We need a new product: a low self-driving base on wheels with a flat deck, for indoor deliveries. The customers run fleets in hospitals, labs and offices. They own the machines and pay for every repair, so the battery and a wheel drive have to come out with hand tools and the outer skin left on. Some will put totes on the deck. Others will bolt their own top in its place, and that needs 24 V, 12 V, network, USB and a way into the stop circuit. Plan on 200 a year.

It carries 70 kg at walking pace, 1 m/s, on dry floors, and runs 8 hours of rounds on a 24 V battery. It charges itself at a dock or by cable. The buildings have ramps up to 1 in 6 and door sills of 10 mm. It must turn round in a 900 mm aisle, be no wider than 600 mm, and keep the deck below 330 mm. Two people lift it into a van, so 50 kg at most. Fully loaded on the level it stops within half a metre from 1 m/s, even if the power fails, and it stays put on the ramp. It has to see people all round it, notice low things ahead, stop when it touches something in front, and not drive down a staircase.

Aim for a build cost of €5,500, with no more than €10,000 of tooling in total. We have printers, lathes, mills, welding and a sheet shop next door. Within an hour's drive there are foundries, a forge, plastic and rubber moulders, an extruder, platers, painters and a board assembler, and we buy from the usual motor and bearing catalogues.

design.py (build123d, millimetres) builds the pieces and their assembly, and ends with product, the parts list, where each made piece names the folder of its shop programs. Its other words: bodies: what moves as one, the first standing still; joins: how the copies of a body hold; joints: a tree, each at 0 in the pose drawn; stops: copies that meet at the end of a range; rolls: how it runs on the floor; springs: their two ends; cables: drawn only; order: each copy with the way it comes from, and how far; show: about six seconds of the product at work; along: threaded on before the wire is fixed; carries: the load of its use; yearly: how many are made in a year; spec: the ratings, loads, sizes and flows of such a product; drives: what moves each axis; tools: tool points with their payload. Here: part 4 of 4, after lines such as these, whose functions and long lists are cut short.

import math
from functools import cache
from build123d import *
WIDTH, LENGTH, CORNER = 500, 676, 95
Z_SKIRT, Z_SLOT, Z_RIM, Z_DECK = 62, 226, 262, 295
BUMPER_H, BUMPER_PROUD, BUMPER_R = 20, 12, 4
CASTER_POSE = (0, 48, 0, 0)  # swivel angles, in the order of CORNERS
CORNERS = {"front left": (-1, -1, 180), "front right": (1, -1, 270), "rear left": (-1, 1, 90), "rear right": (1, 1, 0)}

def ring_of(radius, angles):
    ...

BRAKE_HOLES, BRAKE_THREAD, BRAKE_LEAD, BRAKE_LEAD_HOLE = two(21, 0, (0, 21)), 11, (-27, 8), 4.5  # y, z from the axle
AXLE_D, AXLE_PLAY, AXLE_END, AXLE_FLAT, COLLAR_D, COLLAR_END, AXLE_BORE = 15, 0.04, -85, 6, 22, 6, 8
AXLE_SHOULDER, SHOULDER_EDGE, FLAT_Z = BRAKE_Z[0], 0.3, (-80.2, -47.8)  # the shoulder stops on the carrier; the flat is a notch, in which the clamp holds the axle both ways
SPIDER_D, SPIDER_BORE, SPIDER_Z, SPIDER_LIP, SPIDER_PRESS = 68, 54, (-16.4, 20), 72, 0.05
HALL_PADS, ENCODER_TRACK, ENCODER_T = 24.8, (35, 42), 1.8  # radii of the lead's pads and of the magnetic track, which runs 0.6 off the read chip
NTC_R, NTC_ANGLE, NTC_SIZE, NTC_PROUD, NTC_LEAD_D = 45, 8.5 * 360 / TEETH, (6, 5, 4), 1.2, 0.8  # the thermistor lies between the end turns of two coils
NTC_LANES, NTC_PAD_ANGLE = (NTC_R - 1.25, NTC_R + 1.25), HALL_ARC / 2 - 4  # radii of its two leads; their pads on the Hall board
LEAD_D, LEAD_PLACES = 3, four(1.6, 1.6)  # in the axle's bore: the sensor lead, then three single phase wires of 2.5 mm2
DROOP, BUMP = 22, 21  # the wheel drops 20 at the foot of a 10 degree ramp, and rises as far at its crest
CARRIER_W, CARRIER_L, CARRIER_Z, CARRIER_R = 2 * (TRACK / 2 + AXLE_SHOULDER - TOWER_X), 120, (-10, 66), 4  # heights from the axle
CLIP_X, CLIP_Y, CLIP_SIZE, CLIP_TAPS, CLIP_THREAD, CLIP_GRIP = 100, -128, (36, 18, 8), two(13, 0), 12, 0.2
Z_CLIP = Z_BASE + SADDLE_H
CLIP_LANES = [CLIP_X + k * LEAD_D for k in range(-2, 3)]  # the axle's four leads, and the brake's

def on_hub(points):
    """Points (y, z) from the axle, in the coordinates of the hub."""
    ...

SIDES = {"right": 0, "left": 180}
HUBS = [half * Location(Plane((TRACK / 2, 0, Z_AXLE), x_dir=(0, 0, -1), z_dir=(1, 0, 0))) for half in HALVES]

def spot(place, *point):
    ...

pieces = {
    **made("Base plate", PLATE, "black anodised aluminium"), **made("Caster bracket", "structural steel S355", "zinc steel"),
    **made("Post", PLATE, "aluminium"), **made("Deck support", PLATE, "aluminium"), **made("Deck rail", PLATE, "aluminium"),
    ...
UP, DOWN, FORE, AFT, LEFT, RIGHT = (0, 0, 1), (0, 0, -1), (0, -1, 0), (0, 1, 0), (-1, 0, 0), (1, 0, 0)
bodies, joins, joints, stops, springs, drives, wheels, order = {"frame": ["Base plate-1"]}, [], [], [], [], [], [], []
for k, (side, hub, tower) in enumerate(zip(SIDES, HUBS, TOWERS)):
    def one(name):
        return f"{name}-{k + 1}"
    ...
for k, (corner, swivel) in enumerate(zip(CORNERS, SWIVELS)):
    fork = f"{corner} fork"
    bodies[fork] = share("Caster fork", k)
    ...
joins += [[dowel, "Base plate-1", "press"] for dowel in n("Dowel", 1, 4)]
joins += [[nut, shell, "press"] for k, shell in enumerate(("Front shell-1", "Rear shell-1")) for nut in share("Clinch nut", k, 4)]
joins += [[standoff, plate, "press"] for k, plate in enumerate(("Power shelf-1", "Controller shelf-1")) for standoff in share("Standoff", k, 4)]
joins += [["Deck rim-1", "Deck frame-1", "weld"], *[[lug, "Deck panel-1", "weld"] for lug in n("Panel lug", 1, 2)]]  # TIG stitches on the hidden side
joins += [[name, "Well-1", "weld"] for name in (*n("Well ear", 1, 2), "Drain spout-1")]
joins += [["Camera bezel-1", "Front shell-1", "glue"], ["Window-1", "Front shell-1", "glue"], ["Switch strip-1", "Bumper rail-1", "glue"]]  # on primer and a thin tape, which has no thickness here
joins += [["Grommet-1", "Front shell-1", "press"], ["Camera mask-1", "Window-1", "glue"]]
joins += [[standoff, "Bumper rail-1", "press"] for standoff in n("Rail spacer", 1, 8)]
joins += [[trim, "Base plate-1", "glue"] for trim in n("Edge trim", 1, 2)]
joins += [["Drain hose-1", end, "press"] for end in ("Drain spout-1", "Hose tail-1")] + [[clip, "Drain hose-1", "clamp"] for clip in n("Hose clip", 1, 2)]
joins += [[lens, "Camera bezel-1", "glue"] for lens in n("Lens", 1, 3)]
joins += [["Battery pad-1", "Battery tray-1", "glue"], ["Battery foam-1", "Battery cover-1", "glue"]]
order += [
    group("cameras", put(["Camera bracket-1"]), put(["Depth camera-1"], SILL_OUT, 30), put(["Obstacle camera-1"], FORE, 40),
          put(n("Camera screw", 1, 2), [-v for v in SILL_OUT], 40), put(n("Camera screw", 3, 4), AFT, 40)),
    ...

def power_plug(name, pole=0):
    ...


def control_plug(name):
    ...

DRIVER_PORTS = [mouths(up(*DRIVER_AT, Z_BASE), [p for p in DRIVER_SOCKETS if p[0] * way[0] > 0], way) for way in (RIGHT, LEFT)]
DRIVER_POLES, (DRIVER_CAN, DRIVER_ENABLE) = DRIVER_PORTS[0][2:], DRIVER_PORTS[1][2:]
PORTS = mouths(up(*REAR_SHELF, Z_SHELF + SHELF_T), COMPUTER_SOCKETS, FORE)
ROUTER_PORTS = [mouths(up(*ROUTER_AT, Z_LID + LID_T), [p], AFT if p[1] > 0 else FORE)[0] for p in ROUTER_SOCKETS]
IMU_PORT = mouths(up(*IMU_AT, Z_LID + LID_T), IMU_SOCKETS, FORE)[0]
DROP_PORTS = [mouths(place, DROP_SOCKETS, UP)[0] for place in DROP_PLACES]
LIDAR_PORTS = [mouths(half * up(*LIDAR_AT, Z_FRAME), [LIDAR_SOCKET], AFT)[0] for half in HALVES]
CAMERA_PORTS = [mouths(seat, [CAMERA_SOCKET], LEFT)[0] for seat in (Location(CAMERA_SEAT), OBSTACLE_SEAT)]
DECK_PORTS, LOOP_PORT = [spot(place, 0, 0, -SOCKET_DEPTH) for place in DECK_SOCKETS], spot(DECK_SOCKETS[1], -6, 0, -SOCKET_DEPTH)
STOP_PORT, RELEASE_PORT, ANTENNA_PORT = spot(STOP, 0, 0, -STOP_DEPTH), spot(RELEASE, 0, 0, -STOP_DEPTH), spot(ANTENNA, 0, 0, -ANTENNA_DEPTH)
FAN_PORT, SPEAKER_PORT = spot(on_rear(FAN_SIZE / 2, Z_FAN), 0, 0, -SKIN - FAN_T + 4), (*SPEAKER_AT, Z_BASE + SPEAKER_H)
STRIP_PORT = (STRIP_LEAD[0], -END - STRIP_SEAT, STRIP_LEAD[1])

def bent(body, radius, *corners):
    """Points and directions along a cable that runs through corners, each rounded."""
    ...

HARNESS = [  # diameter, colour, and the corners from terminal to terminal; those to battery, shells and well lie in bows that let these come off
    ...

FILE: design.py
    (3.5, "black", control_plug("deck"), (60, 205, 196), (70, 198, 214), (68, 170, 230), (68, 0, 230), (68, -158, 216), (5, -158, 216), (-20, -175, 216), DECK_PORTS[0]),
    (2.5, "black", control_plug("fan"), (45, 265, 210), (95, 275, 210), (95, 325, 210), (55, 325, 210), (55, 325, 180), FAN_PORT),
    # Controller's signals
    (3.5, "grey", DRIVER_CAN, (-85, -185, 85), (-85, -140, 130), (-85, 125, 130), (-47, 125, 130), (-47, 125, 170), (-47, 165, 170), (-47, 165, 210), (-47, 195, 210), control_plug("can")),
    (3.5, "grey", control_plug("usb"), (-45, 265, 210), (-15, 265, 210), (-15, 250, 195), (-15, 155, 195), (-15, 155, 140), PORTS[3]),
    (3, "grey", IMU_PORT, (0, -45, 218), (-72, -45, 218), (-72, 150, 218), (-1, 195, 218), control_plug("inertial")),
    (3.5, "grey", STRIP_PORT, (-80, -325, 72), (-110, -315, 90), (-130, -315, 125), (-205, -275, 125), (-205, -125, 125), (-205, -125, 175), (-85, -125, 175),
     (-85, 135, 175), (12, 135, 175), (12, 135, 210), (12, 195, 210), control_plug("bumper")),
    (2.5, "grey", DROP_PORTS[0], (-209, -302, 180), (-135, -140, 180), (-85, -125, 180), (-85, 185, 180), (-60, 185, 205), (-60, 205, 205), control_plug("drop 1")),
    (2.5, "grey", DROP_PORTS[1], (209, -302, 200), (135, -125, 186), (85, -110, 186), (85, 145, 186), (-80, 145, 186), (-80, 220, 205), (-60, 220, 205), control_plug("drop 2")),
    (2.5, "grey", DROP_PORTS[2], (-209, 302, 205), (-60, 240, 205), control_plug("drop 3")),
    (2.5, "grey", DROP_PORTS[3], (209, 302, 216), (-30, 280, 216), (-60, 280, 205), (-60, 255, 205), control_plug("drop 4")),
    # Computer's ports
    (3.5, "grey", CAMERA_PORTS[0], (-75, -310, 155), (-95, -305, 140), (-95, -150, 140), (-90, -125, 140), (-90, 125, 140), (-60, 125, 140), PORTS[0]),
    (3.5, "grey", CAMERA_PORTS[1], (-95, -320, 105), (-95, -320, 145), (-95, -150, 145), (-90, -125, 145), (-90, 125, 145), (-70, 125, 165), (-45, 125, 140), PORTS[1]),
    (3.5, "grey", LIDAR_PORTS[0], (195, -135, 275), (195, -135, 205), (90, -135, 191), (90, 135, 191), (30, 135, 180), (30, 135, 140), PORTS[6]),
    (3.5, "grey", LIDAR_PORTS[1], (-195, 135, 275), (-195, 135, 205), (-30, 140, 205), (-30, 140, 140), PORTS[2]),
    (4, "blue", ROUTER_PORTS[0], (-20, 130, 223), (-20, 130, 190), (15, 130, 170), (15, 130, 140), PORTS[5]),
    (4, "blue", ROUTER_PORTS[2], (-20, 10, 223), (-60, 10, 226), (-60, -70, 226), (-20, -105, 214), (-20, -135, 214), DECK_PORTS[2]),
    (3.5, "grey", DECK_PORTS[3], (20, -135, 215), (20, -100, 215), (74, -60, 215), (74, 125, 215), (0, 125, 215), (0, 125, 140), PORTS[4]),
    (2.5, "black", SPEAKER_PORT, (0, 285, 110), (45, 285, 110), (45, 160, 110), (45, 160, 140), PORTS[7]),
    # The router's coaxial lead
    (3, "black", ROUTER_PORTS[3], (-40, 150, 223), (-100, 230, 214), (-100, 290, 200), (-65, 290, 185), ANTENNA_PORT),
]
# The corners of each lead inside its hub; from the carrier they arch forward to the clip, 6 or more clear of the edge trim at full droop.
# In the axle and its deburred slot they lie in a glass-fibre sleeve, and as far as the clip in a braided one; both are left off
PHASE_PLUG, LEAD_LEVELS = 20, (-1.5, -5)
SENSOR_LEAD = [(-HALL_PADS, LEAD_PLACES[0][1], SPIDER_Z[0]), (-HALL_PADS, LEAD_PLACES[0][1], LEAD_LEVELS[0]), (*LEAD_PLACES[0], LEAD_LEVELS[0]), (*LEAD_PLACES[0], AXLE_END)]
PHASE_LEADS = [[(PHASE_PLUG, y, LEAD_LEVELS[x > 0]), (x, y, LEAD_LEVELS[x > 0]), (x, y, AXLE_END)] for x, y in LEAD_PLACES[1:]]
BRAKE_LEADS = [(*on_hub([BRAKE_LEAD])[0], z) for z in (AXLE_SHOULDER, AXLE_SHOULDER - CARRIER_W)]
LEAD_TURN, LEAD_ARCH, BRAKE_ARCH = CLIP_X + 1, (14, 8), (14, 2)  # where the axle's bundle turns; how the leads leave the carrier: forward, up
BEND = 3.6  # radius in diameters; the plugs, ring lugs and ties on the cables are left off

# Rails
#   24 V, 40 A: battery, main fuse, main switch, power board (6 mm2).
#   Charging, 29.4 V, 10 A: charge socket, or dock contacts through a relay; a rectifier each; 15 A fuse; "pack" lead (4 mm2) to the battery's side of the main switch.
#     So the socket charges a robot that is switched off, and nothing else comes alive. The controller closes the relay only while it reads a dock's voltage.
#   24 V drive, 21 A, 40 A peak: power board, contactor, motor driver (6 mm2).
#   Precharge, 0.6 A for half a second: stop loop, a 0.14 A resettable fuse, a switch that the controller closes, 47 ohm, "precharge" lead, 1 A fuse, the contactor's load stud.
#     The same lead reads that stud back, so a welded contactor or a shorted driver is found, and the switch opened again.
#   24 V branches on the power board, by their fuses: converter 10 A, deck socket 5 A (for 4 A), stop loop 3 A (for 1.2 A).
#   12 V, 10 A: converter, controller board; from there computer 3 A, router 0.75 A, deck socket 3 A, fan 0.13 A.
#   5 V, 1 A and 3.3 V, 0.3 A: regulators on the controller board. The driver feeds the Hall boards with 5 V, the computer its USB sensors.
# Loads and inputs
#   Right and left motor: one driver channel each (15 A, 30 A peak), by three wires of 2.5 mm2 through the axle.
#   Hall latches, encoder and winding thermistor of each wheel: the same channel, by the fourth lead through the axle; the thermistor's two wires end on the Hall board.
#   Stop loop: stop button ("stop"), the charge socket's contact ("interlock") and an upper module's own buttons ("module") in series. It feeds the contactor's
#     coil ("coil"), the driver's enable input ("enable") and both brakes, so a stop or a charge plug cuts the drives in two ways, and brakes.
#     Coil and enable input are fed through a diode of their own, so the brakes' current dies in its clamp wherever the loop opens.
#   Their return, and the precharge switch's, runs by "link" through the controller's switches, and then through one that the bumper strip opens without the processor.
#   Backing off: the strip also opens the driver's forward-limit input (by "can"). The processor can bridge the strip's switch, but only while it keeps pulsing,
#     and then the wheels turn backward alone, until the strip is free. The stop loop is never bridged.
#   Release button ("release"): while it is held it feeds the brakes alone, so that the robot can be pushed.
#   Motor driver: controller's "can" plug. Bumper strip, four drop sensors, inertial unit and fan: the controller's plugs of those names.
#     The drop sensors stop it from 0.5 m/s; it goes faster only while the obstacle camera, which lights the floor with its own infrared, sees floor ahead.
#   Two lidars, two cameras, controller, deck USB socket, router and speaker: the computer's ports. Deck LAN socket and antenna: the router.
cables = [{"d": d, "finish": f"{colour} plastic", "through": bent("frame", BEND * d, *corners)} for d, colour, *corners in HARNESS]
for side, hub, (phases, sensors, *_) in zip(SIDES, HUBS, DRIVER_PORTS):
    lanes, low, plug = [math.copysign(lane, phases[0]) for lane in CLIP_LANES], Z_CLIP + LEAD_D / 2, power_plug(f"{side} brake")
    bundle = sorted([*PHASE_LEADS, SENSOR_LEAD], key=lambda lead: spot(hub, *lead[-1])[1] < 0)
    ports = [(*phases[:2], phases[2] + k * LEAD_D) for k in (0, -1, 1)]
    ports.insert(bundle.index(SENSOR_LEAD), sensors)
    onward = [[(lane, CLIP_Y - 8, low), (lane, CLIP_Y - 22, z), (lane, y, z), (x, y, z)] for lane, (x, y, z) in zip(lanes, ports)]
    onward.append([(lanes[-1], CLIP_Y - 9, low), (lanes[-1], CLIP_Y - 20, 108), (plug[0], CLIP_Y - 40, 108), (plug[0], -299, 108), (plug[0], -299, 143), (*plug[:2], 143), plug])
    for lane, inside, rest in zip(lanes, [*bundle, BRAKE_LEADS], onward):
        _, y, z = spot(hub, *inside[-1])
        x, (ahead, rise) = (lane, BRAKE_ARCH) if inside is BRAKE_LEADS else (math.copysign(LEAD_TURN - y, lane), LEAD_ARCH)
        way = bent(f"{side} carrier", 3 * LEAD_D, *[spot(hub, *p) for p in inside[:-1]], (x, y, z), (x, y - ahead, z + rise))
        cables.append({"d": LEAD_D, "finish": "black rubber", "through": way + bent("frame", 3 * LEAD_D, (lane, CLIP_Y + 6, low), *rest)})
    for radius in NTC_LANES:
        bead, pad = ring_of(radius, (NTC_ANGLE + 2, 180 - NTC_PAD_ANGLE))
        ends = [spot(hub, *at, SPIDER_Z[0] + NTC_LEAD_D / 2) for at in (bead, pad)]
        cables.append({"d": NTC_LEAD_D, "finish": "white plastic", "through": bent(f"{side} carrier", 0, *ends)})


def swivels(angle):
    return {f"{corner} swivel": angle - pose for corner, pose in zip(CORNERS, CASTER_POSE)}


show = [{"move": {"roll": -60, **swivels(0)}, "seconds": 0.5}, {"move": {"roll": -400}, "seconds": 1}, {"move": {"roll": -300, **swivels(180)}, "seconds": 1},
        {"move": {"roll": 200}, "seconds": 1.3}, {"move": {"roll": 300, "right suspension": BUMP}, "seconds": 0.5},
        {"move": {"roll": 400, "right suspension": 0, "left suspension": BUMP}, "seconds": 0.5}, {"move": {"roll": 600, "left suspension": 0}, "seconds": 1}]

product = {
    "name": "Mobile robot chassis base",
    "yearly": 200,
    "pieces": pieces,
    "bodies": bodies,
    "joins": joins,
    "joints": joints,
    "stops": stops,
    "springs": springs,
    "drives": drives,
    "tools": [{"on": "Deck panel-1", "at": [0, 0, Z_DECK], "payload_kg": 70}],
    # The panel lies on the two rails and the eight edge spacers, screwed down by a lug at each end; an upper module is bolted to the rails in its place
    "carries": [{"on": ["Deck panel-1"], "newtons": 700}],
    "rolls": {"along": list(FORE), "wheels": wheels},  # a caster's wheels roll along its fork, which swings into line by itself
    "cables": cables,
    "order": order,
    "show": show,
    "spec": {"grams": 47000, "size": [WIDTH + 2 * BUMPER_PROUD, None, Z_DECK], "volts": 24, "watts": 90, "run_hours": 8,
             "loads": [{"joint": f"{side} wheel", "newton_metres": 13.2} for side in SIDES]},
}
